**Background**
A toy company wants a remote-control humanoid robot for children of six and up. It should seem to walk, dance to music, and keep a child busy posing it. It sells in general toy shops, so it is a cheap product. The maker moulds and assembles plastic toys.

**Goals**
- Glide at 0.15 m/s or more on hard floors and turn on the spot.
- Look as if it steps, with the arms swinging in time and the body upright.
- Let a child pose each arm: all the way round at the shoulder, at least 90° out sideways, 75° at the elbow and 50° of opening at the fingers. Poses must hold.
- Survive a child holding or forcing an arm while it moves.
- Obey the existing 2.4 GHz handset and a hand waved before the chest. Light its eyes and play sound.
- Run for about an hour per charge.

**Constraints**
- 100,000 a year.
- At most 360 mm high, 200 mm wide with hanging arms, and 130 mm deep with the feet side by side.
- At most 700 g.
- Toy-safety loads: a 67 N pull on a hand along the hanging arm, and 133 N pressed down on the head.
- Charging from 5 V through a micro-USB lead. The battery may be reached only with a tool, and the fastener must stay with the toy.
- Dry indoor use.
- White, light blue and black, in colours that cannot wear off.
- Moulds should open straight; each side slide must be justified. Assembly is by hand, with screwdrivers and small presses.

**Design reasoning**

**What the brief asks of the structure**

The 133 N on the head runs down through both legs, about 67 N each. The 67 N on a hand hangs from the shoulder. I plan on about 0.6 kg, or 5.9 N on the floor.

**1. Roll, don't walk**

A true walker must hold its body over one foot. With the middle of each foot 39 mm out, a 0.6 kg robot needs 0.6 × 9.81 × 0.039 = 0.23 N m at the hip, and several such joints. That is too dear for a cheap toy.

So each foot hides a driven wheel at the heel and a free roller at the toe. Both stand 2 mm below the sole. One motor with a trailing castor would be cheaper still, but it could not turn on the spot. Two motors can, on a track of 98 mm.

**2. The drive in each foot**

- **Speed.** A size 130 motor at 10,000 rpm through 60.5:1 gives 165 rpm. On a 24 mm tyre that is 0.21 m/s.
- **Ratio.** Two stages would need about 7.8:1 each. With a 10-tooth pinion of module 0.5, the last gear would be 39 mm across on an axle only 12 mm above the floor. Four stages fit: 8:24 on a crown gear, which turns the drive from the upright motor to the axle, then 10:30, 10:28 and 10:24.
- **Torque.** At 65% efficiency the wheel gets 0.7 mN m × 60.5 × 0.65 = 0.028 N m rated, and 0.098 N m at the current limit. Even with all of one foot's 2.9 N on the wheel and a friction of 1, the tyre slips at 0.035 N m. A blocked robot therefore spins its wheels before it stalls a motor.
- **Materials.** Gears and case are acetal, running greased on 2 mm steel pins. At these speeds ball bearings would be wasted.

**3. Legs that step without motors**

A stiff leg that swings 12° at the hip would tilt a 110 mm sole until one end stands 23 mm above the other. A free knee would fold. So each thigh has a parallel acetal link 14 mm ahead of it, and the two keep the sole level with the torso.

The thigh is 58 mm between axes, so each foot moves 12 mm each way. A rocker in the pelvis sends one leg back as the other goes forward. Driving one foot at a time makes the robot step; driving both makes it glide. Arc slots round the link's pins end the stride.

One 5 mm steel pin runs through both thighs and the pelvis. Under the head load it bends by 67 N × 27 mm = 1.8 N m, or about 150 MPa. An E-clip sets the end float, so this pin need not be pressed to a depth.

**4. Arms driven by the legs, but forgiving**

Motors in the shoulders would add two drives and their wiring. Instead each leg link runs up into the torso, where its pin works a 40 mm lever, 32 mm from the axis. The lever swings the arm between 17° and 20° each way.

A rigid joint there would pass a child's grip straight into the link. A toothed detent with 24 clicks sits between lever and shoulder. Its spring, squeezed by 5.1 mm at about 2 N/mm, presses with 10 N.

The teeth are only 0.25 mm high and rise at 20°, so that they can slip without grease too. The detent jams once friction × 7.25 mm × tan(tooth's slope + friction angle) reaches 2.07 mm, the arm at which the spindle's flats hold it. Teeth 0.6 mm high would rise at 40° and jam from a friction of 0.22, which dry acetal can exceed; these jam only from 0.35, which dry acetal on itself can still reach. Greased, at 0.1, they slip near 0.045 N m, twice what the arm needs. Dry, at 0.3, they slip near 0.3 N m, which puts about 9 N on the link's pin.

A 13 mm collar on the spindle, behind the torso's wall, takes an outward pull, so the spring does not.

| Joint | Needs | Has |
|---|---|---|
| Wheel | 0.035 N m to slip, at most | 0.098 N m peak |
| Hip, knee | swung by the feet | pins and greased journals |
| Shoulder | 0.02 N m (35 g at 60 mm) | greased detent, about 0.045 N m, to be tested |
| Side lift, elbow | under 0.02 N m | rubber ring, about 0.15 N m, to be tested |
| Wrist, fingers | less | rubber rings, to be tested |

Bare plastic friction fades as it wears. A 1.5 mm rubber cord squeezed by about 0.3 mm keeps pressing.

**5. Shells**

At 100,000 a year, injection moulding is the obvious process. ABS gives a good surface and takes screws. Walls are 2 mm on the large shells and 1.5 to 1.9 mm on small ones, with about 1.5° of draft. Each colour is its own moulding, so nothing is painted.

Head, torso and shoulder caps split into front and rear; limbs and pelvis split into inner and outer or left and right. The shells' screws enter from behind or from a limb's inner side, and the pelvis's from its right flank, where the thigh hides them. Bosses end in 4 mm spigots that centre the other half. Only the shoulder spindle needs slides, because its journal lies between a square and a collar.

The torso sits on the two ends of a saddle on the pelvis and closes round the pelvis's neck. It cannot roll on its waist screw.

**6. Power, boards and wires**

A 600 mAh lithium polymer cell at a mean 0.6 A gives one hour. Its 10C rating allows 6 A, against a peak of 2.8 A. The linear charger loses up to 0.3 A × (5 − 3) V = 0.6 W, which its board's copper spreads.

Two infrared emitters flank a 38 kHz receiver in the chest. A black baffle keeps their light from reaching the receiver directly.

Two wires run from each motor past knee and hip. Slotted posts in shin and thigh grip them, so the stride does not work the solder joints. The arms carry no wires.

The battery door's screw has a waist 1.6 mm thick, so it hangs in the door when undone.

**Making**

- Shells, trim and wheels: moulded ABS.
- Gears, gear cases, links, rocker, levers, detents, spindles, toe rollers: moulded acetal.
- Eye diffuser: moulded opal polycarbonate. Tyres: moulded TPE.
- Hip and arm pins: cold-headed steel. Link pin and axles: cut from wire and knurled.
- Detent springs: coiled wire. Four circuit boards: FR4.
- Bought: motors, cell, foam pad, speaker, switch, dowels, rings, clip, washers, 44 tapping screws and the door's captive screw.

**Assembly**

1. Press pinions on the motors and output gears on the axles; close the gear cases; fit wheels and tyres.
2. Stack each leg in its outer shin half, lay in the motor's lead, and close thigh and shin.
3. Close the pelvis round the rocker, press in the link pin and hang the left leg. Push the hip pin through, hang the right leg on it and clip the pin. Cement the thigh panels over its ends.
4. Build hands and arms. Stack lever, detent and spring on each spindle, and close the caps round arm and spindle.
5. Build the head, and fit the boards in chest and back.
6. Lay the chest face down; add legs, arms and head. Plug in the leads with the back held 90 mm off, then fit three screws.
7. Plug in the cell, close the door and test.

For service, the door gives the cell. Three screws open the torso and give its boards.

**Check against the brief**

- Speed: met by calculation, 0.21 m/s at 3.7 V and still 0.15 m/s at 2.9 V. Turning on the spot: two independent drives; to be tested.
- Stepping, arm swing, upright body: to be tested. The linkage gives them, but 0.1 mm of play in each greased pivot adds up to about 0.5 mm. Over 14 mm that leaves the torso some 2° of free pitch. That stays open: springs must take up the play, unless the buyer, still to be asked, finds the body upright enough.
- Poses: ranges met. Shoulder all round in 15° clicks, side lift 102°, elbow 88°, fingers 58°. Whether the rubber rings hold them, new and worn, is to be tested.
- Forced arm: to be tested, new and worn, greased and dry. By calculation the detent slips greased and at a dry 0.3, but a dry friction above 0.35 would jam it and pass a child's grip straight into the leg link. Before release the detent needs a different plastic from its mates, or wider flats.
- Handset, hand wave, eyes, sound: boards and wiring provided, but their circuits are not designed here; to be tested. Moves are timed, without encoders, so the robot drifts off a straight line.
- One hour: to be tested. On paper the cell lasts just that, with no margin, so it must grow or the mean current fall.
- Size: met, about 321 × 180 × 111 mm.
- Mass: not shown yet. The target I set myself is 550 g; a sum by limb comes nearer 600 g, which the loads above use. The model's parts must be added up against the 700 g.
- 67 N pull: to be tested. The spindle sees 67 × 23.5 / 82 mm³ = 19 MPa. The weak spot is the torso's inner bearing rib, 1.3 mm thick, which takes about 260 N, or 20 MPa. That is only the pressure in its bore; its bending must be worked out, and the rib thickened if it falls short.
- 133 N press: to be tested. The wheel overhangs its case, and with the feet side by side its 2 mm axle sees 32 N × 5.6 mm / 0.785 mm³, about 230 MPa. At full stride one wheel can take 70 N × 39 / 59 = 46 N, or 330 MPa. Drawn C10C yields near 300 MPa, so the axle must be thicker or of harder steel.
- Charging: a board and an opening for the plug are provided; to be tested. Battery only with a tool: met, by the door's cross-head screw. Its 2.3 mm thread hangs behind a 1.9 mm hole; whether that keeps it captive is to be tested.
- Dry use: met; no joint is sealed.
- Colours: met, moulded in.
- Slides: met, one piece only.
- Cost: not costed; parts, moulds and assembly time must be priced before release.

design.py (build123d, millimetres) builds the pieces and their assembly, and ends with product, the parts list, where each made piece names the folder of its shop programs. Part 1 of 4:

FILE: design.py
"""Remote-control humanoid toy: moulded shells, a geared drive in each foot, parallelogram legs that rock the arms."""
import math
from functools import cache

from build123d import *


# Shells
WALL = 2.0
THIN = 1.5  # wall of the small shells and inserts
PLATE = 1.2  # of the baffle and the diffuser
DRAFT = 1.5
FINE = 1.0  # draft on ribs, bosses and in bores
SEAM = 0.3  # the chamfer on each rim that makes a seam show
PLAY = 0.3  # between moulded pieces that move
FIT = 0.1  # between moulded pieces that sit in each other
CLOSE = 0.1  # across the greased pivots of the legs' parallelograms; the moulds are tuned to it
PUSH_FIT = 0.04  # across a ground pin that stands still in its boss
GLUE_GAP = 0.14  # across a cemented peg
FREE = 99  # marks a corner that is rounded right up to its neighbours

# Screw posts for cross-head tapping screws 2.3
SCREW_D, SCREW_HEAD, SCREW_HEAD_H = 2.3, 4.4, 1.9
PILOT, CLEAR, WELL = 1.9, 2.5, 4.8
BOSS, TOWER = 5.0, 7.4
SPIGOT, SPIGOT_H = 4.0, 1.2
PEG = 3  # on the thigh panels and the gear cases
SEAT = 2.6  # from the parting back to the screw's head

# Wires, and the slotted posts that grip each motor's lead on both sides of the knee
WIRE, MOTOR_WIRE, POWER_WIRE = 0.9, 1.2, 1.4  # 28, 26 and 22 AWG
CLEAT_SLOT, CLEAT_DEPTH = 1, 3
THIGH_CLEAT, SHIN_CLEAT = (-5.5, 119), (1, 71.5)

# Thigh and leg link (left leg; y, z)
HIP, KNEE = (5.5, 156), (5.5, 98)
STRIDE = 12  # each way from upright
LINK_OFFSET = (-14, -6)  # of the link's eyes from hip and knee: as wide as pelvis and knuckle allow, with the body's weight between link and thigh
LINK_TOP, LINK_FOOT = [(a[0] + LINK_OFFSET[0], a[1] + LINK_OFFSET[1]) for a in (HIP, KNEE)]
LINK_X, LINK_T, LINK_BOSS = 28.4, 3, 1
THIGH = [(-2.5, 170.6, FREE), (12, 170.6, FREE), (21.3, 162, FREE), (21, 149, FREE), (19.3, 136, FREE), (15.8, 122, FREE), (17.5, 109.4, 1.5), (2, 109.6, FREE),
         (-5.5, 104, 1.5), (-21.5, 100, 1.5), (-26, 106, 3), (-26.6, 127, FREE), (-20, 148, FREE), (-11.5, 162.5, FREE)]
KNUCKLE_R, KNUCKLE_X, KNUCKLE_TOP = 22, (24.8, 46.2), 111
KNEE_JOURNAL = TOWER - 0.1  # at the shin's parting, from which it widens by its draft
# Pins that are pressed into plastic are drawn at their wire's size; their knurls stand 0.15 over it across and lie wholly in what they hold
HIP_PIN, HIP_HEAD, PIN_HEAD_H, HIP_SEAT, HIP_HUB = 5, 8.5, 1.5, 41.6, 11.6  # one pin runs through both thighs and the pelvis
CLIP_BORE, CLIP_D, CLIP_T, CLIP_MOUTH = 4, 9, 0.7, 3.3  # E-clip DIN 6799 4
HIP_GRIP = 2 * (HIP_SEAT + FIT / 2)  # from the pin's head to its clip, which sets the legs' end float
HIP_PIN_L = HIP_GRIP + CLIP_T + 1.4
LINK_PIN, LINK_PIN_L, KNEE_PIN_L = 4, 66, 28  # the link pin runs through the pelvis too
LINK_KNURL = (15, 22)  # from x, to x
ARM_PIN, ARM_PIN_L, ARM_HEAD = 3, 16, 5
PELVIS_X, PELVIS_ROOM = 22.5, ((3, 158.7), 20.4)  # half width; centre and radius of the thigh's recess round it
THIGH_SCREWS = [(-12.3, 134.5), (6, 84)]
LEAD_WINDOW = [(-13.5, 82), (-11, 73), (2.5, 73), (2.5, 79.3), (-9, 85.5)]  # under the knuckle: it swings clear of the motor's lead
KNEE_WINDOW = (111.2, 121, 3.8)  # behind the knee: from z, to z, half its width
PANEL = [(-4, 163.5, 6), (12, 163.5, 6), (13, 137, FREE), (9.5, 113.5, 3), (-2, 112, 4), (-11, 105.5, 3), (-17.3, 106.5, 3), (-16.2, 138, FREE)]
PANEL_PEGS = [(-4, 145), (-10, 113)]
ROCKER_AT, ARM_PIN_AT, LINK_GUIDE = (LINK_TOP[0], 194), (0, 204), (0.5, 119)
LINK_EYE = 8.4, 7.6  # at its foot and at its top
LINK_SPINE = [(LINK_FOOT, LINK_EYE[0]), ((-6, 108), 11.5), ((-0.5, 126), 12.6), ((-0.5, 141), 9), (HIP, 7), ((5.5, 168), 7), ((-4.5, 184), 9.4), (ROCKER_AT, 8.4), (ARM_PIN_AT, 0)]  # points, with the width from each on
ROCKER_BALL = 5
PANEL_SLOTS, PANEL_RIM = [138, 129, 120], (1.6, 0.7)  # the rim round the panel: width, height

# Shin and foot (left leg). Sections run from the front seam round the flank to the rear seam: (y, out from the seam, z)
SOLE = 2
FOOT = [[(y, u, SOLE + 0.025 * u) for y, u in ((-55, 0), (-53.3, 14.6), (-22, 27), (18, 28), (53, 23.5), (56, 0))],
        [(-54.7, 0, 14), (-53, 14.2, 10.5), (-22, 26.6, 10), (18, 27.6, 14.5), (52.7, 23.1, 15.5), (55.7, 0, 15.5)],
        [(-53.3, 0, 15), (-51.8, 13.3, 11.6), (-21.7, 25.2, 11.2), (18, 26.2, 15.7), (51.4, 21.8, 16.6), (54.3, 0, 16.6)],
        [(-51.5, 0, 20.5), (-50.3, 12, 19.9), (-20, 24, 22), (18, 25, 27), (48.5, 20.5, 28), (51.5, 0, 28)],
        [(-21.5, 0, 35), (-21, 13.5, 33.9), (-10, 22.5, 29.5), (18, 23.5, 38), (44.5, 19.3, 42.5), (47.5, 0, 42.8)],
        [(y, u, 40 + 0.12 * y - 0.03 * u) for y, u in ((-12, 0), (-11, 9), (-3, 14), (18, 15), (33, 12), (35, 0))]]
SHIN = [[(y, u, 24 + 0.03 * u) for y, u in ((-17, 0), (-15, 11), (-7, 18.5), (38, 18.3), (42.5, 15), (43.5, 0))],
        [(-17, 0, 46), (-15, 11, 46), (-7, 18.5, 46), (35, 18.8, 46), (39.5, 15, 46), (40.5, 0, 46)],
        [(-17.5, 0, 64), (-15.5, 11, 64), (-7, 18.8, 64), (29.5, 18.5, 64), (33.7, 14.5, 64), (34.5, 0, 64)],
        [(-18.5, 0, 78), (-17, 12.3, 78), (-8.5, 18.7, 80), (21, 17.6, 78), (25.6, 14, 78), (26.3, 0, 78)],
        [(-21.5, 0, 90), (-20, 13.6, 89), (-9, 18.9, 96.5), (9, 17.8, 96), (18.3, 14, 85.5), (19.3, 0, 85.5)],
        [(y, u, 100.5 - 0.03 * u) for y, u in ((-9, 0), (-8.5, 6), (-4, 9), (6, 9), (10, 6), (10.5, 0))]]
KNEE_SHIELD = [[(y, u, 71.3 + 0.36 * u) for y, u in ((-20, 0), (-18.4, 10.8), (-14.5, 11.4), (-13.5, 0))],
               [(y, u, 88 - 0.06 * u) for y, u in ((-22.6, 0), (-20.8, 12), (-15.5, 12.8), (-14.5, 0))]]
TOE_BUMPER = [[(y, u, z + lean * u) for y, u in ((front, 0), (front + 0.6, 5.6), (-52, 6), (-51.6, 0))] for z, lean, front in ((8, 0.03, -54.3), (15.4, -0.03, -55.2))]
INNER_ARCH = (0, 0, 4, 9, 0, 0)  # the sole's rim rises by so much on the inner side
SHIN_CREASE = [(-13.6, 38), (-12.2, 38), (-13.2, 66), (-15.2, 80), (-16.4, 80), (-14.6, 66)]  # a rib down each front corner
INSTEP_BAR = [[(y, u, 24 + 0.03 * u) for y, u in ((-24.6, 0), (-23.8, 13.5), (-10.5, 21.2), (-2, 0))],
              [(y, u, 41.5 - 0.3 * u) for y, u in ((-22.4, 0), (-21.8, 12.6), (-10, 20.3), (-2, 0))]]
CALF = [(-3, 34, 1), (-1.5, 61, 3), (13, 66, FREE), (27.5, 60.5, 3), (34, 42, 2), (33, 34, 1)]
ANKLE, ANKLE_R, ANKLE_X, DISC_D, DISC_STUD, DISC_SEAT = (9, 30), 19, (9.4, 68.6), 17.4, 8, 0.7
EAR_R, EAR_X = 9.7, (12.8, 57.6)
SHIN_SCREWS, KNEE_SPLIT = [(-9.5, 51), (-43.5, 15), (41.7, 29)], 39
INSTEP, INSTEP_SLOPE = (-34.5, 28.7), 25.8
TOE_PLATE, TOE_FLANGE = [(0, -11.9), (7, -11.7), (9.3, 11.3), (0, 11.5)], 4.5
SOLE_OPENING, SOLE_T = (23, 55.5, -37, 46), 1.5
SOLE_LEDGE = SOLE + WALL + 0.65
ROLLER, ROLLER_D, ROLLER_X, ROLLER_W, ROLLER_PIN, ROLLER_PIN_L = (-27, 7), 14, 46.5, 16, 3, 24

# Foot drive. x is measured from the gear case's parting, which holds the motor's axis
MODULE, SHIFT, BACKLASH = 0.5, 0.3, 0.06
MOTOR_TEETH, CROWN_TEETH, PINION_TEETH, SECOND_TEETH, THIRD_TEETH, OUTPUT_TEETH = 8, 24, 10, 30, 28, 24
REDUCTION = CROWN_TEETH / MOTOR_TEETH * SECOND_TEETH * THIRD_TEETH * OUTPUT_TEETH / PINION_TEETH ** 3
WHEEL_D, WHEEL_W, WHEEL_X, RIM_D = 24, 10, 14.6, 20
AXLE, GEAR_PIN, GEAR_PIN_L = (32, WHEEL_D / 2), 2, 16
TRAIN_ANGLES = (140, 170, 96)  # from the axle to the third, second and crown gear
CROWN_SPAN, SECOND_SPAN, THIRD_SPAN, OUTPUT_SPAN = (-5.4, 4.2), (-4.7, 1.2), (-1.9, 5), (0.9, 4.7)
GEAR_FACE, END_PLAY = 2.5, 0.24
CASE_X, CASE_HALF, CASE_WALL = 34.3, 9.05, 1.4
CASE = [(3.4, 68.85, 1.5), (3.4, 3.7, 3), (36.5, 3.7, 3), (40.8, 9, 3), (40.8, 16, 3), (35, 36, 3), (26.8, 42, 2), (26.8, 68.85, 1.5)]
CASE_SCREWS, CASE_PEGS = [(29, 31), (6.9, 7.2)], [(7, 17), (22, 46)]
MOTOR_D, MOTOR_FLATS, MOTOR_L, MOTOR_BOSS, MOTOR_SHAFT, MOTOR_SHAFT_L = 20.1, 15.1, 25, 6.1, 2, 9  # size 130
TERMINAL_X = 6.6
MOTOR_FRONT, MOTOR_PINION_L, MOTOR_COLLAR = 13.2, 4.4, 1.2  # its front face above the crown gear's axis
MOTOR_RPM, MOTOR_NM, MOTOR_STALL_NM, EFFICIENCY = 10000, 0.0007, 0.0025, 0.65  # its stall torque is that of the current at which its bridge is chopped
CROWN_ROOT = MODULE * (MOTOR_TEETH / 2 + 1.3 + SHIFT)
AXLE_SPAN = (-CASE_HALF - 0.4, WHEEL_X + WHEEL_W / 2 - 0.5)

# Pelvis and hip rocker
WAIST = 171.3  # the torso's underside
PELVIS_TOP = 173.7
PELVIS = [(-14.8, PELVIS_TOP, 1), (-17.6, 161, FREE), (-14.3, 147, FREE), (-2.5, 139.3, FREE), (10.5, 139.3, FREE), (20.3, 147.5, FREE), (21, 160, FREE), (19, WAIST - 0.1, 1)]
POST_Y, POST_X, POST_TOP = (-14.3, 8.3), 10, 190  # the pelvis's neck inside the torso
SADDLE_X, SADDLE_TOP = (17.5, 21), 174.3  # the torso sits on its two ends, and so can't roll on the waist screw
PELVIS_SCREWS = [(-6.5, 162.5), (12.5, 163.3)]
WAIST_BRACE, WAIST_BRACE_Y = [(23.3, 175), (24.5, 175), (24.5, 183), (46, 183), (46, 184.2), (23.3, 184.2)], 13  # ribs box in the back's corners between flank and saddle, behind the links
WAIST_SCREW = 176.8  # height of the torso's lower screw, which passes through that neck
ROCKER_R, ROCKER_STUB, PIN_BOSS_X = 30.6, 5, 10.5

# Torso. Half sections run from the side seam to the middle: (x, depth from the seam, z)
TORSO_TOP, SHOULDER_Z = 260.3, 236
CHEST = [[(x, d, WAIST + 0.026 * d) for x, d in ((35.5, 0), (35, 8), (33.5, 11), (29, 12.3), (15, 13.5), (0, 14))],
         [(40.3, 0, 177), (39.6, 10, 177), (36.3, 15.3, 177), (30, 17, 176.6), (16, 19.8, 175.2), (0, 20.8, 174.6)],
         [(44.3, 0, 183.5), (43.4, 12, 183.5), (38.6, 19, 183.8), (31, 25.3, 182.6), (16, 29.8, 181), (0, 30.8, 180.5)],
         [(48, 0, 190.5), (46.8, 13, 191), (41.5, 22, 191), (34, 28, 191.5), (17, 33, 190), (0, 34, 189.5)],
         [(49.2, 0, 195), (48, 14, 195), (43, 24, 195), (37.4, 31.3, 195), (19, 38.5, 194.5), (0, 42, 194)],
         [(51, 0, 209), (50.3, 12, 209), (45, 27, 210), (40.5, 35, 211), (20, 43.5, 208), (0, 48, 207)],
         [(50.2, 0, 226), (49.6, 12, 226), (44, 29, 226.5), (42, 38.8, 228), (21, 45.3, 224), (0, 49, 221.3)],
         [(50.2, 0, 245), (49.5, 10, 245), (43.8, 21.5, 245), (42.3, 28, 247), (21, 34, 246.5), (0, 36, 246)],
         [(46.5, 0, 256.5), (46, 6, 256.5), (43.5, 10, 257), (41.3, 13.3, 257.8), (21, 17.5, 257.3), (0, 19, 256.6)],
         [(x, d, TORSO_TOP - 0.026 * d) for x, d in ((42, 0), (41.5, 3.5), (40, 6.5), (37, 9), (20, 12.5), (0, 14))]]
BACK = [[(x, d, WAIST + 0.026 * d) for x, d in ((35.5, 0), (34.8, 11), (31, 18), (25, 23.3), (0, 24))],
        [(40.3, 0, 177), (39.4, 11.7, 177), (33.8, 19.3, 177), (25.7, 24.5, 177), (0, 25.1, 177)],
        [(44.3, 0, 183.5), (43.1, 12.4, 183.5), (36.9, 20.8, 183.5), (26, 25.4, 183.5), (0, 25.8, 183.5)],
        [(48, 0, 190.5), (46.5, 13, 190.5), (40, 22, 190.5), (26, 26, 190.5), (0, 26.2, 190.5)],
        [(49.2, 0, 195), (47.8, 14, 195), (42, 22.5, 195), (26, 26, 195), (0, 26.2, 195)],
        [(51, 0, 209), (50, 15, 209), (44, 23, 209), (26, 26, 209), (0, 26.2, 209)],
        [(50.2, 0, 226), (49.4, 15, 226), (44, 23, 226), (26, 26, 226), (0, 26.2, 226)],
        [(50.2, 0, 245), (49.2, 15, 245), (44, 23, 247), (26, 26, 252), (0, 26.2, 252)],
        [(46.5, 0, 256.5), (45.8, 13, 256.5), (41, 19, 257.3), (24, 21, 258), (0, 21, 258)],
        [(x, d, TORSO_TOP - 0.026 * d) for x, d in ((42, 0), (41.3, 8), (37, 13), (20, 15), (0, 15))]]
TORSO_ROUNDS = [1.5, FREE, 1.5, 1.2, FREE, 1.5, FREE, 2.5]
COLLAR = [(26, [(0, 271.3), (6.5, 271), (12, 263), (12.5, 252), (0, 251)]), (41, [(0, 269.6), (6.5, 269.3), (11.5, 262), (12, 252), (0, 251)])]  # x, then (depth, z)
STRAP = [(26.8, [(0, 267.6), (11, 266.8), (20, 258.6), (20.6, 249), (0, 248)]), (36.5, [(0, 266.6), (10.5, 265.8), (19, 258.6), (19.6, 249), (0, 248)])]
YOKE = [(22.5, [(0, 263.9), (15.5, 263.3), (24.3, 252.5), (24.6, 246.5), (0, 245.5)]), (45, [(0, 263), (15, 262.4), (19.2, 254), (19.5, 246.5), (0, 245.5)])]
YOKE_FRONT = 0.62  # its depth at the front, as a share of that behind
TORSO_SCREWS = [(36.5, 253.5), (-36.5, 253.5), (0, WAIST_SCREW)]
NECK_X, NECK_Y = 10, 9
SPINDLE_D, BEARING_X = 10, 42.3  # the shoulder's journal and its inner bearing rib
WINDOW = [(0, 207.3), (14, 208), (31.6, 211.4), (35.5, 216), (39, 225.2), (20, 221.9), (0, 219.2)]
WINDOW_BASE, SENSOR_Z, SENSOR_PITCH, SENSOR_HOLE = -30, 213.6, 10.5, 6
WINDOW_DISH = (31.5, 218.6, 7.4)  # x, z, diameter
SENSOR_SCREWS = [(14, 229), (-14, 229)]
RECEIVER_POCKET = (12.4, 6.2, 4.8)  # in the baffle, over the filtered 38 kHz receiver and its capacitor
ACCENT = [(22.3, 177.6), (25.3, 177.6), (26.2, 190.3), (22, 190.3)]
ACCENT_BASE, ACCENT_SCREW = -16.6, (0, 185)
GILL = [[(28.3, 205), (31.8, 197.4), (35.3, 197.6), (35.3, 205.8)], [(36.8, 206), (36.8, 197.7), (39.8, 198.2), (41.2, 207.5)]]
FLANK_FIN = [(34, 186.6), (40.5, 188.2), (45.6, 192.8), (45.6, 195.4), (39.7, 190.1), (34, 188.5)]
GILL_FIN = [(27.5, 205.2), (36.5, 206.2), (43.3, 208.6), (43.3, 210.8), (36.5, 208.4), (27.5, 207.2)]
CHEST_LIP = [(0, 193.9), (37, 195), (42.5, 196.3), (42.5, 198), (37, 196.9), (0, 196)]
BROW = [(0, 219.8), (20, 222.5), (39.6, 225.9), (41, 227.6), (20, 224.4), (0, 221.7)]  # the lip over the window
BREAST_RIB, STRAP_TAB = [(12, 237), (13.3, 237), (14.3, 252), (13, 252)], (29, 34.3, 252.7, 256)
LOUVRES = [[(30, 183.6), (37, 184.6), (37, 186), (30, 185)], [(29.4, 180.6), (34, 181.2), (34, 182.6), (29.4, 182)]]  # under the flank's fin
BEZEL_RIBS = [(20, 21.4), (26.8, 28.2)]  # from x, to x, beside each belly fin
COMB, COMB_PITCH, COMB_Z = 13, 3, 190.3  # small ribs under the chest's lip
MAIN_BOARD_Y, MAIN_BOARD, MAIN_SCREWS, BOARD_T = -19, (52, 50, 222), (44, 42), 1.2  # its width, height and middle; the screws' pitch
BACK_Y = 27
DOOR, DOOR_T, DOOR_SCREW, DOOR_TAB, DOOR_SEAT = (24.5, 187.3, 247), 1.7, (14.8, 182), 7.6, 2.3
DOOR_HOOKS, HOOK_Y = (13, -13), 21.9
DOOR_SCREW_NECK, DOOR_SCREW_THREAD = (1.6, 6.2), 4.8  # it cuts its way through the door's tab once, and then hangs in it by its neck
DOOR_TAB_T = 3.7
DOOR_BOSS = (214, 21.5, 16, 35)  # height, foot and top radius, y of its top
BAY = (15.4, 192.5, 239.5, 17)  # half width, from z, to z, y of its floor
PLUG_HATCH = (24, 187.9, 205.3, 14.4)  # through the bay's floor, over the cell's socket: width, from z, to z, y of its far side
DOOR_RIBS = (9.5, -9.5)  # across the boss's hollow; the cell bears on them
BACK_CORNER = [(27.8, 184.2), (39.3, 186.6), (32.6, 175.6), (27.8, 175.6)]
TAIL = [(0, 163.5), (12.4, 163.5), (22.8, 170.3), (22.8, 172.8), (26.3, 175), (26.3, 187), (0, 187)]
TAIL_RIDGE = [(0, 186), (2.4, 186), (18.4, 170.2), (17.2, 169), (1.7, 184.3), (0, 184.3)]  # a chevron over the waist screw
POD = [(28.2, 204, 2), (31.5, 200.8, 2), (44, 200.8, 2), (47.6, 205.5, 2), (47.2, 235, 2), (44.3, 238.3, 2), (28.2, 238.3, 2)]
POD_Y, SWITCH_AT, SWITCH_Y = 30.5, (-35.2, 228.6), 14.3
SWITCH, SWITCH_LEVER, SWITCH_TRAVEL, SWITCH_PITCH = (12.7, 6.9, 8), (4, 3, 4), 4, 4.7
SOCKET, SOCKET_OPENING = (-9.6, 183.6), (13, 7.2)  # micro-USB B, with room for the plug's moulding
CHARGE_BOARD = (32, POST_Y[1] + 0.1, 23.6, 181.15)  # width, from y, to y, z of its underside
CHARGE_TONGUE = (11, 2.1)  # brings the socket's mouth flush with the back
CELL, CELL_PAD = (30, 42, 5), (25, 30, 5)  # lithium polymer 503040, and the foam that the door squeezes by a third

# Head. Half sections as for the torso
CHIN = TORSO_TOP  # it stands on the torso along the seam, and the neck's flange holds it down
FACE = [[(x, d, CHIN + 0.026 * d) for x, d in ((19, 0), (18.5, 9), (13.8, 21.6), (10.8, 23))],
        [(22.6, 0, 266), (22.2, 10, 266), (15.6, 24.3, 266), (12.5, 25.6, 266)],
        [(24, 0, 274.8), (23.8, 11, 274.4), (19, 25.4, 277.9), (10.5, 28.2, 274.4)],
        [(23.8, 0, 275.6), (23.2, 10.8, 275.2), (18.4, 24.9, 278.6), (10, 27.8, 275.1)],
        [(25.2, 0, 292), (24.9, 13, 292), (19.6, 27.2, 292), (7, 29.2, 292)],
        [(23, 0, 304.5), (22.7, 11, 304.5), (17.4, 23.4, 304.5), (6, 25.6, 304.5)],
        [(17.5, 0, 313.2), (17.2, 7, 313), (12.6, 15.3, 312.7), (4.5, 16.8, 312.7)],
        [(x, d, 314.9 - 0.04 * d) for x, d in ((10.5, 0), (10.2, 3.5), (7.5, 7.5), (3, 8.3))]]
SKULL = [[(x, d, CHIN + 0.026 * d) for x, d in ((19, 0), (18.5, 7), (14, 14), (5, 16))],
         [(22.6, 0, 266), (22, 8, 266), (16, 16.3, 266), (6, 18.6, 266)],
         [(24, 0, 274.8), (23.4, 8.5, 274.8), (17, 18.4, 274.8), (6, 21.8, 274.8)],
         [(23.8, 0, 275.6), (23.4, 8.6, 275.6), (17.1, 18.6, 275.6), (6, 22.1, 275.6)],
         [(25.2, 0, 292), (24.6, 9.5, 292), (17.6, 21.6, 292), (6.5, 25.8, 292)],
         [(23, 0, 304.5), (22.4, 8, 304.5), (16, 18.3, 304.5), (6, 21.8, 304.5)],
         [(17.5, 0, 313.2), (17.1, 5.5, 313), (12.4, 12.6, 312.7), (4.5, 14.6, 312.7)],
         [(x, d, 314.9 - 0.04 * d) for x, d in ((10.5, 0), (10.2, 3), (7.5, 6.3), (3, 7))]]
CREST = [(x, [(0, 320.6), (8.5, 320.3), (12, 314), (12.4, 304), (0, 303)]) for x in (-7.4, 7.4)]
HEAD_SCREWS = [(0, 308), (0, 267.4)]
VISOR = [(0, 275.9), (11.8, 276.3), (17.3, 279), (18.3, 281), (19.6, 290.5), (20.3, 298.7), (18.2, 301.7), (14.7, 305), (7.5, 302.8), (0, 302.7)]
VISOR_BASE, EYE_SCREWS = -15, [(9.5, 271), (-9.5, 271)]
EYES, EYE_R, EYE_W, EYE_ARCS = [(9.5, 292.6), (-9.5, 292.6)], 4.8, 1.1, [(14, 166), (202, 338)]
EAR_Z, EAR_D, EAR_FOOT, EAR_TOP = 285.8, 21, 19.6, 30.4
EAR_LUG = (6, 25, 1.6)  # width, length over both, thickness
JAW_VENTS = [(15.6, 19.2, 271.7, 273.4), (15, 17.6, 266.7, 268)]  # from x, to x, from z, to z
TEMPLE = [(-15, 299.9), (-9.8, 303.4), (-3.8, 306.2), (-0.27, 306.5), (-0.27, 296), (-10.5, 294.5)]  # y, z: a step over each ear
NAPE_RIB, CHIN_RIM = [(8.4, 276.4), (9.7, 277.7), (17.2, 270), (16.2, 268.4)], (14.5, 262.4, 263.8)  # the rim's half width, from z, to z
SKULL_FACET = [(20.6, 286.8), (10.8, 278.6), (17, 271.6), (19.6, 275)]
SPEAKER_SLOTS = [(295, 14.6), (287.3, 18.4), (280, 14.6)]  # height, width
SPEAKER_D, SPEAKER_AT = 28, (0, 13.5, 287.7)

# Arm (left), measured from the side lift's pivot with the arm hanging straight down
LIFT_X = 70.5  # the shoulder's axis is level
LIFT_RANGE, ELBOW_RANGE, FINGER_RANGE = (0, 102), (0, 88), (-3, 58)  # outward, bent, open; shoulder and wrist turn all round
CAP = [[(x, d, -19 + 0.026 * d) for x, d in ((-18.6, 0), (-18.3, 10.6), (2, 12), (14.8, 11.3), (16.1, 0))],
       [(-19.6, 0, -15.5), (-19.2, 14.3, -15.5), (2, 16, -15.5), (17.1, 14.6, -15.5), (18.3, 0, -15.5)],
       [(-19.6, 0, 0), (-18.9, 21, 0), (0, 22.8, 0), (14.8, 16.8, 0), (17.2, 0, 0)],
       [(-19.6, 0, 15.3), (-19.1, 15.6, 15), (-5, 16.8, 17), (8.6, 13.6, 16.6), (10, 0, 16.8)],
       [(-19.6, 0, 16), (-19.1, 14.5, 15.7), (-5, 15.6, 17.6), (7.7, 12.7, 17.3), (9.1, 0, 17.5)],
       [(x, d, 20.4 + 0.07 * x - 0.04 * d) for x, d in ((-19.6, 0), (-19.2, 12.6), (-5, 13.4), (5.6, 11), (7, 0))]]
CAP_RIDGE = [[(x, d, 12 + 0.03 * d) for x, d in ((-19, 0), (-18.6, 12), (4.8, 10.3), (5.9, 0))],
             [(x, d, 24.6 + 0.13 * x - 0.05 * d) for x, d in ((-18.3, 0), (-17.9, 8.6), (1.6, 7.2), (2.6, 0))]]
CAP_FRONT = 0.93  # the depth of its flat ends and its ridge at the front, as a share of that behind
CAP_NOSE = [(13.6, 13.8, 12.2), (19.3, 18.3, 13.4), (14.7, 14.8, 12), (13.8, 13.9, 11.5)]  # depths at the front of the sections between
CAP_SLOT = [(-12.5, -23, 2.5), (25, -23, 2.5), (25, 13.4, 2.5), (4, 13.4, 2.5), (-12.5, -12, 2.5)]
CAP_ARCH = (45, -17.4)  # radius and top of the arch in its lower edge
JOURNAL, RING_CORD, RING_GAP = 7, 1.5, 1.2  # each hand-set joint has a rubber friction ring on its journal
DISC_R, DISC_HALF = 12.5, 8
UPPER_ARM = [(-4, 10.4), (-23.8, 10.4), (-25.2, 8.7), (-33, 8.6)]  # z, half width
ELBOW, BARREL_R, BARREL_HALF = -35.3, 8.7, 8.9
UPPER_ARM_SCREW, FOREARM_SCREW = -19, -75
FOREARM = [(-42.8, 13, 15, 13.2), (-50, 14.6, 17.2, 14.4), (-72, 12.9, 15.8, 13), (-90, 10.6, 12.6, 11.8)]  # z, half depth, out and in from the seam
ELBOW_EAR, ELBOW_EAR_X = 9.5, (-13.6, 15.6)
ELBOW_STOP = [(-5, -5.6), (-9.9, -7.9), (-9.9, -9.8), (0, -8.3)]  # a lug under the barrel, which keeps the arm from bending backward
CHEVRONS, WRIST = (-50.5, -63, -75), -90
FOREARM_WALL = 1.8
WRIST_FLANGE = WRIST + FOREARM_WALL + RING_GAP
PALM = [(11.3, WRIST - 0.25), (12.9, -108), (12.4, -118)]
PALM_FRONT, PALM_BACK, PALM_SCREW = -8, 3.8, (0, -1, -102.5)
KNUCKLE_AT, FINGER_PIN, TONGUE = (-3.5, -112.5), 3, 5.6
FINGER_CHEEK, FINGER_RING_GAP = 5.4, 0.72  # the ring's room with the tongue against the far wall of its slot
FINGERS, FINGER_W, FINGER_PITCH, FINGER_CURL = (-9, 10, -123.2, -117.5), 4.4, 5.6, 10  # from y, to y, from z, to z; they are closed by FINGER_CURL on their stop
HAND_PLATE = [(-91, 3.2), (-102.5, 6.4), (-113, 3.2)]  # z, height
# Shoulder detent, with x as on the robot
SPINDLE_HEAD, SPINDLE_SQUARE, SPINDLE_END, SPINDLE_SHANK, SPINDLE_FLATS = 53.2, 13, 24.1, 6.8, 5.4
SPINDLE_COLLAR = (SPINDLE_SQUARE, 44.7, 46.7)  # diameter, from x, to x: behind the torso's wall, it takes a pull on the arm
LEVER_X, LEVER_T, LEVER_L, LEVER_HUB = 39.1, 3, 40, 9
CLICKS, CLICK_H, CLICK_R = 24, 0.25, (6, 8.5)  # so low that the teeth's flanks, at 20 degrees, slip without grease too
DETENT_X, SPRING_OD, SPRING_WIRE, SPRING_COILS, SPRING_FREE = 33.5, 8.8, 0.8, 4, 14.5

# Boards and bought parts. The plugs' places are (x, y) on their boards, seen from the parts' side
MAIN_PLUGS = {"supply": (0, -20), "left motor": (-11, -20), "right motor": (11, -20), "speaker": (-12, 20), "eyes": (12, 20), "sensor": (0, 20)}
SENSOR_BOARD, SENSOR_PLUG = (37, -6, 25), (0, 21.6)  # width, from y, to y, about the sensors
EYE_PLUG = (0, -11.6)  # from between the eyes
CHARGE_PLUGS = {"cell": (0, -0.6), "out": (-10, -4.9)}  # their leads stand through the board well clear of the waist screw's tower
XH_PITCH, XH_HEIGHT, OUT_PITCH = 2.5, 9.8, 4.6  # JST XH, 3 A, with its plug in
WASHER = (3.2, 9, 0.8)  # ISO 7093 M3
FINGER_RING = (3, 1)

STEP, ARM_CLICKS, ARM_OUT, ELBOW_BENT = 9, 1, 3, {"left": 0, "right": 9}
ARM_SWING_IN = 25  # about the leg link's pin, as the arm is fitted

X, Y, Z = Vector(1, 0, 0), Vector(0, 1, 0), Vector(0, 0, 1)


def slope(degrees):
    return math.tan(math.radians(degrees))


def polar(centre, radius, degrees):
    return centre[0] + radius * math.cos(math.radians(degrees)), centre[1] + radius * math.sin(math.radians(degrees))


def eased(points, rounds, closed):
    """A polyline with its corners rounded over the given lengths: the control points of each straight and each curve."""
    legs, spans = [], []
    for i in range(len(points) - (not closed)):
        a, b, ra, rb = points[i], points[(i + 1) % len(points)], rounds[i], rounds[(i + 1) % len(points)]
        fa, fb = (min(r / (b - a).length, 0.4) for r in (ra, rb))
        fa = fa if ra != FREE else 0.5 if rb == FREE else 1 - fb
        fb = fb if rb != FREE else 1 - fa
        legs.append((a + (b - a) * fa, b + (a - b) * fb, FREE not in (ra, rb)))
    for i, (start, end, straight) in enumerate(legs):
        spans += [[legs[i - 1][1], points[i], start]] * bool(rounds[i]) + [[start, end]] * straight
    return spans


def facing(points, inside):
    """The normal of a flat outline, turned toward a point."""
    normal = sum((a.cross(b) for a, b in zip(points, [*points[1:], points[0]])), Vector()).normalized()
    return normal * math.copysign(1, normal.dot(inside - points[0]))


def moved_in(rows, closed, depth, ends, rim):
    """Sections moved inward: their flanks by depth, their flat ends by ends, their rim on the parting by rim."""
    count, centre = len(rows[0]), sum((p for row in rows for p in row), Vector()) / (len(rows) * len(rows[0]))
    parting = facing(rows[0] if closed else [row[0] for row in rows] + [row[-1] for row in rows[::-1]], centre)
    caps = {i: facing(rows[i], centre) for i in (0, len(rows) - 1)}
    normals = {(i, j): [((rows[i + a][j] - p).cross(row[(j + b) % count] - p) * a * b).normalized() for a in (-1, 1) for b in (-1, 1)
                        if 0 <= i + a < len(rows) and (closed or 0 <= j + b < count)] for i, row in enumerate(rows) for j, p in enumerate(row)}
    way = math.copysign(1, sum(n.dot(centre - rows[i][j]) for (i, j), some in normals.items() for n in some))

    def shifted(i, j):
        on_rim = i == 0 if closed else j in (0, count - 1)
        flats = [(parting, rim)] * on_rim + ([(caps[i], ends)] if i in caps and not (closed and on_rim) else [])
        move = Vector()
        for step in range(18):
            if step < 10:
                move += sum((n * (way * depth - n.dot(move)) for n in normals[i, j]), Vector()) * (1.5 / len(normals[i, j]))
            for normal, far in flats:
                move += normal * (far - normal.dot(move))
        return rows[i][j] + move

    return [[shifted(i, j) for j in range(count)] for i in range(len(rows))], parting, centre


def lofted(rows, across, along, wall=0.0, edge=1.0, closed=False, seam=True):
    """A half body lofted through sections, with its creases rounded by across (within a section) and along (between sections).
    The sections are arches that stand on the parting, or closed rings of which the first lies in it. Flat ends get the edge radius.
    With wall it is the room inside, which runs on past the parting."""
    rows = [[Vector(p) for p in row] for row in rows]
    across, along = list(across) if closed else [0, *across, 0], [0, *along, 0]
    if wall:
        rows, edge = moved_in(rows, closed, wall, wall, -0.8)[0], min(edge, 0.6)
    inner, parting, centre = moved_in(rows, closed, 2.5 * edge, 0, 0)
    rows, along = [*rows, inner[-1]], [*along[:-1], edge, 0]
    if not closed:
        rows, along = [inner[0], *rows], [0, edge, *along[1:]]
    if seam and not wall:
        lifted = lambda p, q: p + (q - p) * (0.8 * SEAM / parting.dot(q - p))
        drawn_in = lambda p, q: p + (q - p - parting * parting.dot(q - p)).normalized() * SEAM
        if closed:
            rows, along = [[drawn_in(p, centre) for p in rows[0]], [lifted(p, q) for p, q in zip(*rows[:2])], *rows[1:]], [0, *along]
        else:
            rows, across = [[drawn_in(r[0], r[-1]), lifted(r[0], r[1]), *r[1:-1], lifted(r[-1], r[-2]), drawn_in(r[-1], r[0])] for r in rows], [0, *across, 0]
    strips = [[eased(column, along, False)[not closed:-1] for column in zip(*spans)] for spans in zip(*(eased(row, across, closed) for row in rows))]
    faces = [Face.make_bezier_surface([list(line) for line in patch]) for strip in strips for patch in zip(*strip)]
    curve = lambda points: Edge.make_bezier(*points) if len(points) > 2 else Edge.make_line(*points)
    borders = [[[line[k][k] for line in strip] for strip in strips] for k in (0, -1)]
    chords = [] if closed else [[border[0][0], border[-1][-1]] for border in borders]
    flats = borders if closed else [borders[0] + chords[:1], borders[1] + chords[1:], strips[0][0] + strips[-1][-1] + chords]
    return Solid(Shell(faces + [Face(Wire([curve(span) for span in flat])) for flat in flats]))


def set_back(outline, far):
    """An outline with each side moved inward."""
    corners = [Vector(a, b) for a, b, *_ in outline]
    turn = math.copysign(1, sum(p.cross(q).Z for p, q in zip(corners, corners[1:] + corners[:1])))
    sides = [Z.cross(q - p).normalized() * turn for p, q in zip(corners, corners[1:] + corners[:1])]
    return [tuple(p + (m + n) * (far / (1 + m.dot(n))))[:2] for p, m, n in zip(corners, sides[-1:] + sides, sides)]


def pad(outline, axis, levels, wall=0.0, edge=1.0, along=(), seam=True, draft=DRAFT):
    """A drafted pad along "x" or "y" on an outline of (a, b, rounding). levels: its base, then (height, set-back) of each further ring;
    a height is a number or a function of a and b."""
    high = lambda level, p: level(*p[:2]) if callable(level) else level
    rings = []
    for level, back in [(levels[0], 0), *levels[1:]]:
        lean = slope(draft) * max(abs(high(level, p) - high(levels[0], p)) for p in outline)
        rings.append([(high(level, p), *p) if axis == "x" else (p[0], high(level, p), p[1]) for p in set_back(outline, back + lean)])
    return lofted(rings, [r for *_, r in outline], along, wall, edge, True, seam)


def side_plane(x):
    """For sketches in y and z."""
    return Plane.YZ.offset(x)


def front_plane(y):
    """For sketches in x and z."""
    return Plane.XZ.offset(-y)


def outline_face(outline, radius=0.0):
    with BuildSketch() as sketch:
        Polygon(*outline, align=None)
        if radius:
            fillet(sketch.vertices(), radius)
    return sketch.face()


def prism(outline, plane, amount, draft=FINE, radius=0.0):
    """An outline drawn on a plane and extruded, narrowing by its draft; a negative draft widens it."""
    if isinstance(outline, Face):
        face = plane * outline
        face = face if face.normal_at().dot(plane.z_dir) * amount > 0 else -face
        return Solid.extrude_taper(face, plane.z_dir * amount, draft) if draft else Solid.extrude(face, plane.z_dir * amount)
    lean = abs(amount) * slope(draft)
    if not draft:
        return Solid.extrude(plane * outline_face(outline, radius), plane.z_dir * amount)
    if radius:
        ends = [(plane, outline, radius), (plane.offset(amount), set_back(outline, lean), max(radius - lean, 0.1))]
        return Solid.make_loft([(at * outline_face(*shape)).outer_wire() for at, *shape in ends], True)
    near, far = [[at.from_local_coords(tuple(p)) for p in points] for at, points in ((plane, outline), (plane.offset(amount), set_back(outline, lean)))]
    flanks = [[near[i - 1], near[i], far[i], far[i - 1]] for i in range(len(near))]
    return Solid(Shell([Face(Wire.make_polygon(points)) for points in (near, far, *flanks)]))


def oblong(a0, a1, b0, b1):
    return [(a0, b0), (a1, b0), (a1, b1), (a0, b1)]


def around(a, b, width, height):
    return oblong(a - width / 2, a + width / 2, b - height / 2, b + height / 2)


def both_sides(half):
    """A whole outline from its half at +x."""
    return [*half, *[(-p[0], *p[1:]) for p in half[::-1] if p[0]]]


def mirrored(outline):
    return [(-p[0], *p[1:]) for p in outline[::-1]]


def rod(at, way, d, length, draft=0.0):
    """A round post or hole from a point along a direction; it widens by its draft."""
    place = Plane(origin=at, z_dir=way)
    return Solid.make_cone(d / 2, d / 2 + length * slope(draft), length, place) if draft else Solid.make_cylinder(d / 2, length, place)


def turned(profile, at=(0, 0, 0), way=Z):
    """A profile of (radius, height) revolved about a direction."""
    place = Plane(origin=at, z_dir=way)
    return Solid.revolve(Face(Wire.make_polygon([place.from_local_coords((r, 0, h)) for r, h in profile])), 360, Axis(at, way))


def joined(solids, less=()):
    whole = solids[0].fuse(*solids[1:]) if solids[1:] else solids[0]
    return whole.cut(*less) if less else whole


def relief(skin, outlines, plane, amount, radius=0.0):
    """What a body has within outlines seen along the pull: a raised band, if the body stands proud of the shell."""
    return [s for outline in outlines for s in (prism(outline, plane, amount, FINE, radius) & skin).solids()]


def hollows(floor, outlines, plane, amount, radius=0.0):
    """Shallow recesses within outlines seen along the pull, down to a body that lies under the surface."""
    return [max(prism(outline, plane, amount, -FINE, radius).cut(floor).solids(), key=lambda s: s.volume) for outline in outlines]


def columns(spots, way, d, length=45):
    """Bosses or screw towers that rise from the parting until they meet the wall."""
    return [rod(Vector(at) - way * 2, way, d, length, FINE) for at in spots]


def spigots(spots, way):
    """The tips of the bosses, which centre the other half."""
    return [turned([(0, 0.6), (SPIGOT / 2, 0.6), (SPIGOT / 2, 0.3 - SPIGOT_H), (SPIGOT / 2 - 0.3, -SPIGOT_H), (0, -SPIGOT_H)], at, way) for at in spots]


def pilots(spots, way, skin, start=-SPIGOT_H, d=PILOT):
    """Holes in bosses, cored down to the level of the wall."""
    depths = [min(max((p - Vector(at)).dot(way) for p, _ in skin.find_intersection_points(Axis(at, way))) - 2.4, 10.6 * d + start) for at in spots]
    return [rod(Vector(at) + way * (start - 0.1), way, d, depth - start, -0.6) for at, depth in zip(spots, depths)]


def sockets(spots, way):
    """In each tower's end: the socket for the spigot and the hole for the screw."""
    return [turned([(0, -1), (SPIGOT / 2 + FIT, -1), (SPIGOT / 2 + FIT, SPIGOT_H), (CLEAR / 2, SPIGOT_H), (CLEAR / 2, SEAT + 1), (0, SEAT + 1)], at, way) for at in spots]


def wells(spots, way, length=40):
    """The deep counterbores down which the screws go."""
    return [rod(Vector(at) + way * SEAT, way, WELL, length, 0.8) for at in spots]


def cleat_slot(at, along):
    """Cored into the end of a post, with a lead-in; both wires of a lead are pressed into it, one on the other."""
    half = [(CLEAT_DEPTH, CLEAT_SLOT / 2), (0.5, CLEAT_SLOT / 2 + 0.03), (-0.1, CLEAT_SLOT), (-1, CLEAT_SLOT + 0.1)]
    return prism(half + [(x, -w) for x, w in half[::-1]], Plane(at - along * 4, x_dir=X, z_dir=along), 8, 0)


def pin_bore(at, way, d, depth):
    """From a face inward: a lead-in, a land at its size."""
    r = d / 2
    return turned([(0, 1), (r + 0.3, 1), (r + 0.3, 0), (r, -0.3), (r, -3), (r + (depth - 3) * slope(0.6), -depth), (0, -depth)], at, way)


def other_hand(part, about=Plane.YZ):
    with BuildPart() as twin:
        add(part.mirror(about))
    return twin.part


def thigh_seam(y, z):
    return 32.3 + 0.055 * (HIP[1] - z)


def thigh_face(side, back=0.0):
    """The flat outer (1) or inner (-1) flank."""
    return lambda y, z: (42 + 0.19 * (160 - z) if side > 0 else 16 + 0.09 * (z - 105)) - side * back


def on_thigh(spots):
    return [Vector(thigh_seam(*p), *p) for p in spots]


@cache
def thigh_skin(side, wall=0.0):
    flank = KNUCKLE_X[side > 0]
    body = pad(THIGH, "x", [thigh_seam, (thigh_face(side, 4.5), 0.5), (thigh_face(side), 2.2)], wall, 1.2, [3])
    rim = [(*polar(KNEE, KNUCKLE_R / math.cos(math.pi / 10), a), FREE) for a in range(162, 379, 36)]
    knuckle = pad([*rim, (KNEE[0] + 17.5, KNUCKLE_TOP, 1.5), (KNEE[0] + 6, KNUCKLE_TOP, 0), (KNEE[0] + 3, 120, 0), (KNEE[0] - 19, 120, 0)], "x", [thigh_seam, (flank, 0)], wall, 1.2)
    recess = [rod((PELVIS_X + PLAY + wall, *PELVIS_ROOM[0]), -X, 2 * (PELVIS_ROOM[1] + wall), 10, 8)] if side < 0 else []
    return joined([body, knuckle], recess)


def pin_slot(centre, x, way):
    """The arc in which a link pin swings; its ends stop the stride."""
    with BuildSketch() as slot:
        radius, angle = math.hypot(*LINK_OFFSET), math.degrees(math.atan2(LINK_OFFSET[1], LINK_OFFSET[0]))
        swing = STRIDE - math.degrees(0.23 / radius)
        SlotArc(Edge.make_circle(radius, Plane((*centre, 0)), angle - swing, angle + swing), LINK_PIN + 0.5)
    return prism(slot.face(), side_plane(x), way * 14, 0)


def thigh_notches(side):
    """Openings along the seam: for the link and the wires at the top, behind the knee, and for the wires under the knuckle."""
    low, high, half = KNEE_WINDOW
    notch = lambda outline, to: prism(outline, side_plane(thigh_seam(0, outline[0][1]) - 2 * side), to - thigh_seam(0, outline[0][1]) + 2 * side, DRAFT)
    return [notch(oblong(-7, 11, 163.5, 173), 32.9 if side > 0 else LINK_X - 2.4), notch(oblong(11.5, 20, low, high), thigh_seam(0, low) + side * half),
            notch(LEAD_WINDOW, thigh_seam(*LEAD_WINDOW[0]) + (4.5 if side > 0 else -2))]


def thigh_holes(side):
    """What is cored from the outside."""
    if side < 0:
        return wells(on_thigh(THIGH_SCREWS), -X)
    with BuildSketch() as seat:  # for the hip pin's head or clip; it runs out upward, where the clip slides in
        with Locations((HIP[0], HIP[1] + 4)):
            SlotCenterToCenter(8, CLIP_D + 0.5, rotation=90)
    return [prism(seat.face(), side_plane(HIP_SEAT), 3, 0)]


def link_guides(side, length):
    """The hip's hub and a rib, whose ends guide the leg link; the outer ones stand past the seam."""
    cheek = LINK_X + LINK_T + PLAY if side > 0 else LINK_X - PLAY
    return [rod((cheek, *HIP), X * side, HIP_HUB, length, FINE), prism(around(*LINK_GUIDE, 1.2, 6), side_plane(cheek), side * length, -0.7)]


def panel_rim():
    width, high = PANEL_RIM
    ring = lambda out: [(*p, r if r == FREE else r + out / 2) for p, (*_, r) in zip(set_back(PANEL, -out), PANEL)]
    return pad(ring(width), "x", [thigh_face(1, 1.1), (thigh_face(1, -high), 0)], edge=0.2, seam=False, draft=4).cut(pad(ring(0.3), "x", [thigh_face(1, -2), (thigh_face(1, 3), 0)], edge=0.2, seam=False))


def thigh_half(side):
    skin, way, screws, cleat = thigh_skin(side), X * side, on_thigh(THIGH_SCREWS), on_thigh([THIGH_CLEAT])
    flank, hip = KNUCKLE_X[side > 0], (HIP_SEAT if side > 0 else PELVIS_X + PLAY, *HIP)
    journal = KNEE_JOURNAL + 2 * abs(flank - KNEE_SPLIT) * slope(FINE)
    with BuildPart() as thigh:
        add(skin)
        inside = columns(screws, way, BOSS if side > 0 else TOWER) + link_guides(side, 22)
        if side > 0:
            add(panel_rim())
            inside += [rod((thigh_face(1, 3)(*p), *p), X, PEG + 2.6, 4, FINE) for p in PANEL_PEGS] + columns(cleat, way, BOSS)
        add(thigh_skin(side, WALL).cut(*inside), mode=Mode.SUBTRACT)
        if side > 0:
            add(spigots(screws, way) + link_guides(side, 4))
            cuts = pilots(screws + cleat, way, skin) + [rod((thigh_face(1, 4)(*p), *p), X, PEG, 6) for p in PANEL_PEGS] + [cleat_slot(*cleat, Z)]
        else:
            cuts = sockets(screws, way) + [pin_slot(HIP, 26, -1)]
        cuts += [pin_bore(hip, way, HIP_PIN + CLOSE, 12), rod((flank - 4 * side, *KNEE), way, journal + CLOSE, 6), pin_slot(KNEE, flank - 13 * side, side)]
        add(cuts + thigh_notches(side) + thigh_holes(side), mode=Mode.SUBTRACT)
    return thigh.part


@cache
def make_left_thigh_outer():
    return thigh_half(1)


@cache
def make_left_thigh_inner():
    return thigh_half(-1)


def panel_crown(wall):
    """The panel's outer face, seen from the front."""
    with BuildSketch() as side:
        with BuildLine():
            ends = [(thigh_face(1)(0, z) + high - wall, z) for z, high in ((166, 2.6), (135, 5), (102, 2.2))]
            ThreePointArc(*ends)
            Polyline(ends[0], (30, 166), (30, 102), ends[2])
        make_face()
    return prism(side.face(), front_plane(-30), -60, 0)


@cache
def panel_skin(wall=0.0):
    return pad(PANEL, "x", [thigh_face(1), (thigh_face(1, -2.2), 0), (thigh_face(1, -5.6), 3)], wall, 0.5, [1.5], False, 4) & panel_crown(wall)


def panel_slots():
    """Three raked ribs' grooves."""
    shapes = [[(-9, z - 3.4), (-9, z - 0.9), (3.5, z + 3.6), (3.5, z + 1.1)] for z in PANEL_SLOTS]
    return hollows(panel_crown(0.9), shapes, side_plane(46), 14, 0.7)


@cache
def make_left_thigh_panel():
    with BuildPart() as panel:
        add(panel_skin())
        add(panel_skin(1.9), mode=Mode.SUBTRACT)
        for p, high in zip(PANEL_PEGS, (3.1, 2.3)):
            foot = Vector(thigh_face(1, -0.5)(*p), *p)
            add([rod(foot, X, PEG + 0.8, high, FINE), rod(foot, -X, PEG - GLUE_GAP, 3)])
        add(panel_slots(), mode=Mode.SUBTRACT)
    return panel.part


def link_pin_slot(rim=0.0):
    """The link's head swings past the hip pin."""
    with BuildSketch() as slot:
        angle = math.degrees(math.atan2(-LINK_OFFSET[1], -LINK_OFFSET[0]))
        SlotArc(Edge.make_circle(math.hypot(*LINK_OFFSET), Plane((*LINK_TOP, 0)), angle - STRIDE - 1, angle + STRIDE + 1), HIP_PIN + 0.8 + 2 * rim)
    return slot.face()


def link_eyes():
    """A running eye for the rocker's ball and a tight one for the arm pin, each through a boss."""
    half = LINK_T / 2 + LINK_BOSS
    return [rod((half, *at), -X, d, 2 * half, 0.52) for at, d in ((ROCKER_AT, ROCKER_BALL + 0.2), (ARM_PIN_AT, ARM_PIN - 0.1))]


@cache
def make_leg_link():
    # Keeps the sole level with the torso; bowed round the knee's journal and the thigh's screw; its tail works the rocker and the arm lever
    bars = [(a, b, width) for (a, width), (b, _) in zip(LINK_SPINE, LINK_SPINE[1:])] + [(LINK_TOP, to, LINK_EYE[1]) for to in (LINK_SPINE[3][0], HIP)]
    with BuildPart() as link:
        with BuildSketch(side_plane(0)):
            for a, b, width in bars:
                run = Vector(b) - Vector(a)
                with Locations((Vector(a) + Vector(b)) / 2):
                    SlotCenterToCenter(run.length, width, rotation=math.degrees(math.atan2(run.Y, run.X)))
            Polygon(LINK_TOP, LINK_SPINE[3][0], HIP, align=None)
            add(link_pin_slot(3))
            add(link_pin_slot(), mode=Mode.SUBTRACT)
            with Locations(LINK_TOP, LINK_FOOT):
                Circle((LINK_PIN + CLOSE) / 2, mode=Mode.SUBTRACT)
        extrude(amount=LINK_T / 2, both=True)
        add([rod((side * LINK_T / 2, *at), X * side, d, LINK_BOSS, -5) for at, d in ((ROCKER_AT, 9), (ARM_PIN_AT, 7)) for side in (1, -1)])
        add(link_eyes(), mode=Mode.SUBTRACT)
    return link.part


def pin_profile(d, length, head=0.0):
    """A wire pin that hangs from z = 0, with a lead-in at its tip, and a head or a second chamfer."""
    r = d / 2
    top = [(r, 0), (head / 2, 0), (head / 2, PIN_HEAD_H - 0.3), (head / 2 - 0.3, PIN_HEAD_H), (0, PIN_HEAD_H)] if head else [(r, -0.15 * d), (0.8 * r, 0), (0, 0)]
    return [(0, -length), (0.8 * r, -length), (r, min(0.15 * d, 0.5) - length), *top]


def wire_pin(*sizes):
    with BuildPart() as pin:
        add(turned(pin_profile(*sizes)))
    return pin.part


def clip_groove():
    return -HIP_GRIP - CLIP_T - 0.05, -HIP_GRIP


@cache
def make_hip_pin():
    # Slides through both legs and the pelvis, and is held by a clip in its groove
    with BuildPart() as pin:
        add(wire_pin(HIP_PIN, HIP_PIN_L, HIP_HEAD))
        add(turned(oblong(CLIP_BORE / 2, HIP_PIN, *clip_groove())), mode=Mode.SUBTRACT)
    return pin.part


@cache
def make_link_pin():
    # Borne by both flanks of the pelvis, and knurled in the left one
    return wire_pin(LINK_PIN, LINK_PIN_L)


@cache
def make_arm_pin():
    # Knurled under its head, where it is pressed through the leg link
    return wire_pin(ARM_PIN, ARM_PIN_L, ARM_HEAD)

def shin_seam(y, z):
    """The leg is splayed, and the foot toes in a little."""
    return 38.8 + 0.058 * y - 0.035 * z


def on_shin(spots):
    return [Vector(shin_seam(*p), *p) for p in spots]


def shin_screws():
    """The first lies in the knee's journal."""
    return [Vector(KNEE_SPLIT, *KNEE), *on_shin(SHIN_SCREWS)]


def instep_plane():
    return Plane(on_shin([INSTEP])[0], x_dir=X, z_dir=Z.rotate(Axis.X, INSTEP_SLOPE))


@cache
def shin_skin(side, wall=0.0):
    placed = lambda rows: [[(shin_seam(y, z) + side * u, y, z) for y, u, z in row] for row in rows]
    way, ankle, ear = X * side, ANKLE_X[side > 0], EAR_X[side > 0]
    foot = [[(y, u, z + rise * (side < 0 and k in (1, 2))) for (y, u, z), rise in zip(row, INNER_ARCH)] for k, row in enumerate(FOOT)]
    bodies = [lofted(placed(foot), [3, FREE, FREE, 4], [0.7, 0.5, 2, 1.5], wall),
              lofted(placed(SHIN), [2.5, 3, 3, 2], [4, FREE, 3, 1.2], wall),
              lofted(placed(INSTEP_BAR), [4, 1.5], [], wall, 1.5),
              pad(CALF, "x", [lambda y, z: shin_seam(y, z) + side * 10, (lambda y, z: shin_seam(y, z) + side * (23.6 - 0.065 * z + 0.04 * y), 0)], wall, 0.9, seam=False),
              turned([(0, -wall), (ANKLE_R - 3.6 - 0.4 * wall, -wall), (ANKLE_R - 0.9 - 0.8 * wall, -1.3 - 0.8 * wall), (ANKLE_R - wall, -3.2 - 0.4 * wall), (ANKLE_R + 0.5 - wall, -17), (0, -17)], (ankle, *ANKLE), way),
              turned([(0, -wall), (EAR_R - 1.6 - 0.4 * wall, -wall), (EAR_R - 0.2 - wall, -1.5 - 0.4 * wall), (EAR_R + 0.1 - wall, -14), (0, -14)], (ear, *KNEE), way)]
    if not wall:
        bodies += [lofted(placed(rows), [1, 1], [], 0, 0.6) for rows in (KNEE_SHIELD, TOE_BUMPER)]
        bodies += relief(lofted(placed(SHIN), [2.5, 3, 3, 2], [4, FREE, 3, 1.2], -0.5), [SHIN_CREASE], side_plane(shin_seam(-14, 60) + side * 10), side * 10)
    return joined(bodies)


def shin_notches(side):
    """Openings along the seam: for the knuckle, the sole plate and the toe plate."""
    x0, x1, y0, y1 = SOLE_OPENING
    flank, middle = KNUCKLE_X[side > 0] + side * PLAY, shin_seam(*KNEE) - 4 * side
    start = shin_seam(0, SOLE) - 5 * side
    return [rod((flank, *KNEE), -X * side, 2 * (KNUCKLE_R + 0.5), abs(flank - middle), DRAFT),
            prism(oblong(y0 - 0.5, y1 + 0.5, -1, SOLE + WALL + 1.6), side_plane(start), (x1 if side > 0 else x0) - start, FINE),
            prism(both_sides(TOE_PLATE), instep_plane().offset(-TOE_FLANGE), 7, 0)]


def shin_holes(side):
    ankle, ear = Vector(ANKLE_X[side > 0], *ANKLE), Vector(EAR_X[side > 0], *KNEE)
    if side > 0:
        return [rod(ankle - X * DISC_SEAT, X, DISC_D + 2 * FIT, 3), rod(ear - X * 0.4, X, 11, 2, 40)]
    ring = turned([(DISC_D / 2 - 0.5, -0.7), (DISC_D / 2 + 0.5, -0.7), (DISC_D / 2 + 1.3, 1), (DISC_D / 2 - 1.3, 1)], ankle, -X)
    return wells(shin_screws(), -X) + [ring]


def shin_half(side):
    skin, way, screws = shin_skin(side), X * side, shin_screws()
    flank, roller_end, case_end = KNUCKLE_X[side > 0] + side * PLAY, ROLLER_X + side * (ROLLER_W / 2 + PLAY), CASE_X + side * (CASE_HALF + FIT)
    props, cleat = [instep_plane().from_local_coords((0, along, -6.3)) for along in (-8, 8)], on_shin([SHIN_CLEAT] * (side > 0))
    with BuildPart() as shin:
        add(skin)
        inside = columns(screws[1:] + cleat, way, BOSS if side > 0 else TOWER) + columns(props, way, 3.2)
        inside += [rod((x, *p), way, d, 30, FINE) for x, p, d in [(flank, LINK_FOOT, 8), (roller_end, ROLLER, 5.8), *[(case_end, p, 5.6) for p in CASE_PEGS]]]
        add(joined([shin_skin(side, WALL), *shin_notches(side)], inside), mode=Mode.SUBTRACT)
        add(rod(screws[0], way, KNEE_JOURNAL, abs(EAR_X[side > 0] - KNEE_SPLIT) - 1, FINE))
        if side > 0:
            add(spigots(screws, way))
            cuts = pilots(screws + cleat, way, skin) + [rod((ANKLE_X[1] - 4, *ANKLE), X, DISC_STUD, 5), cleat_slot(*cleat, Y)]
        else:
            cuts = sockets(screws, way)
        cuts += [rod((sum(KNUCKLE_X) / 2, *LINK_FOOT), way, LINK_PIN + PUSH_FIT, KNEE_PIN_L / 2 + 0.2), rod((ROLLER_X, *ROLLER), way, ROLLER_PIN + FIT, ROLLER_PIN_L / 2 + 0.2)]
        cuts += [rod((x - side * 0.1, *p), way, d + 1, 0.5, -45) for x, p, d in ((flank, LINK_FOOT, LINK_PIN), (roller_end, ROLLER, ROLLER_PIN))]  # lead-ins
        cuts += pilots([(case_end, *p) for p in CASE_PEGS], way, skin, 0, PEG + 0.2)
        add(cuts + shin_holes(side), mode=Mode.SUBTRACT)
    return shin.part


@cache
def make_left_shin_outer():
    return shin_half(1)


@cache
def make_left_shin_inner():
    return shin_half(-1)


def toe_plate_room():
    return prism([(x * 0.8, y * 0.86) for x, y in both_sides(TOE_PLATE)], Plane.XY.offset(-5.5), 5.2, 3)


@cache
def make_toe_plate():
    """Stands through the instep; its flange lies between the shells and their props."""
    with BuildPart() as plate:
        add(prism(set_back(both_sides(TOE_PLATE), FIT), Plane.XY.offset(-3.4), 4.6, DRAFT))
        chamfer(plate.faces().sort_by(Axis.Z)[-1].edges(), 0.6)
        add(prism([(x * 1.14, y * 1.1) for x, y in both_sides(TOE_PLATE)], Plane.XY.offset(-TOE_FLANGE), 1.2, 0))
        add(toe_plate_room(), mode=Mode.SUBTRACT)
    return plate.part


@cache
def make_ankle_disc():
    r, stud = DISC_D / 2, (DISC_STUD - GLUE_GAP) / 2
    with BuildPart() as disc:
        with BuildSketch(Plane.XZ):
            with BuildLine():
                Polyline((r - 0.5, 1.2), (r, 0.7), (r, 0), (stud, 0), (stud, -2.4), (stud - 0.3, -2.8), (stud - 1.2, -2.8), (stud - 1.3, 0), (0, 0), (0, 1.6))
                TangentArc((0, 1.6), (r - 0.5, 1.2), tangent=(1, 0))
            make_face()
        revolve(axis=Axis.Z)
    return disc.part


def sole_tray():
    x0, x1, y0, y1 = SOLE_OPENING
    return prism(oblong(x0 - 2, x1 + 2, y0 + 1.5, y1 - 1.5), Plane.XY.offset(SOLE + FIT + SOLE_T), 12, -FINE)
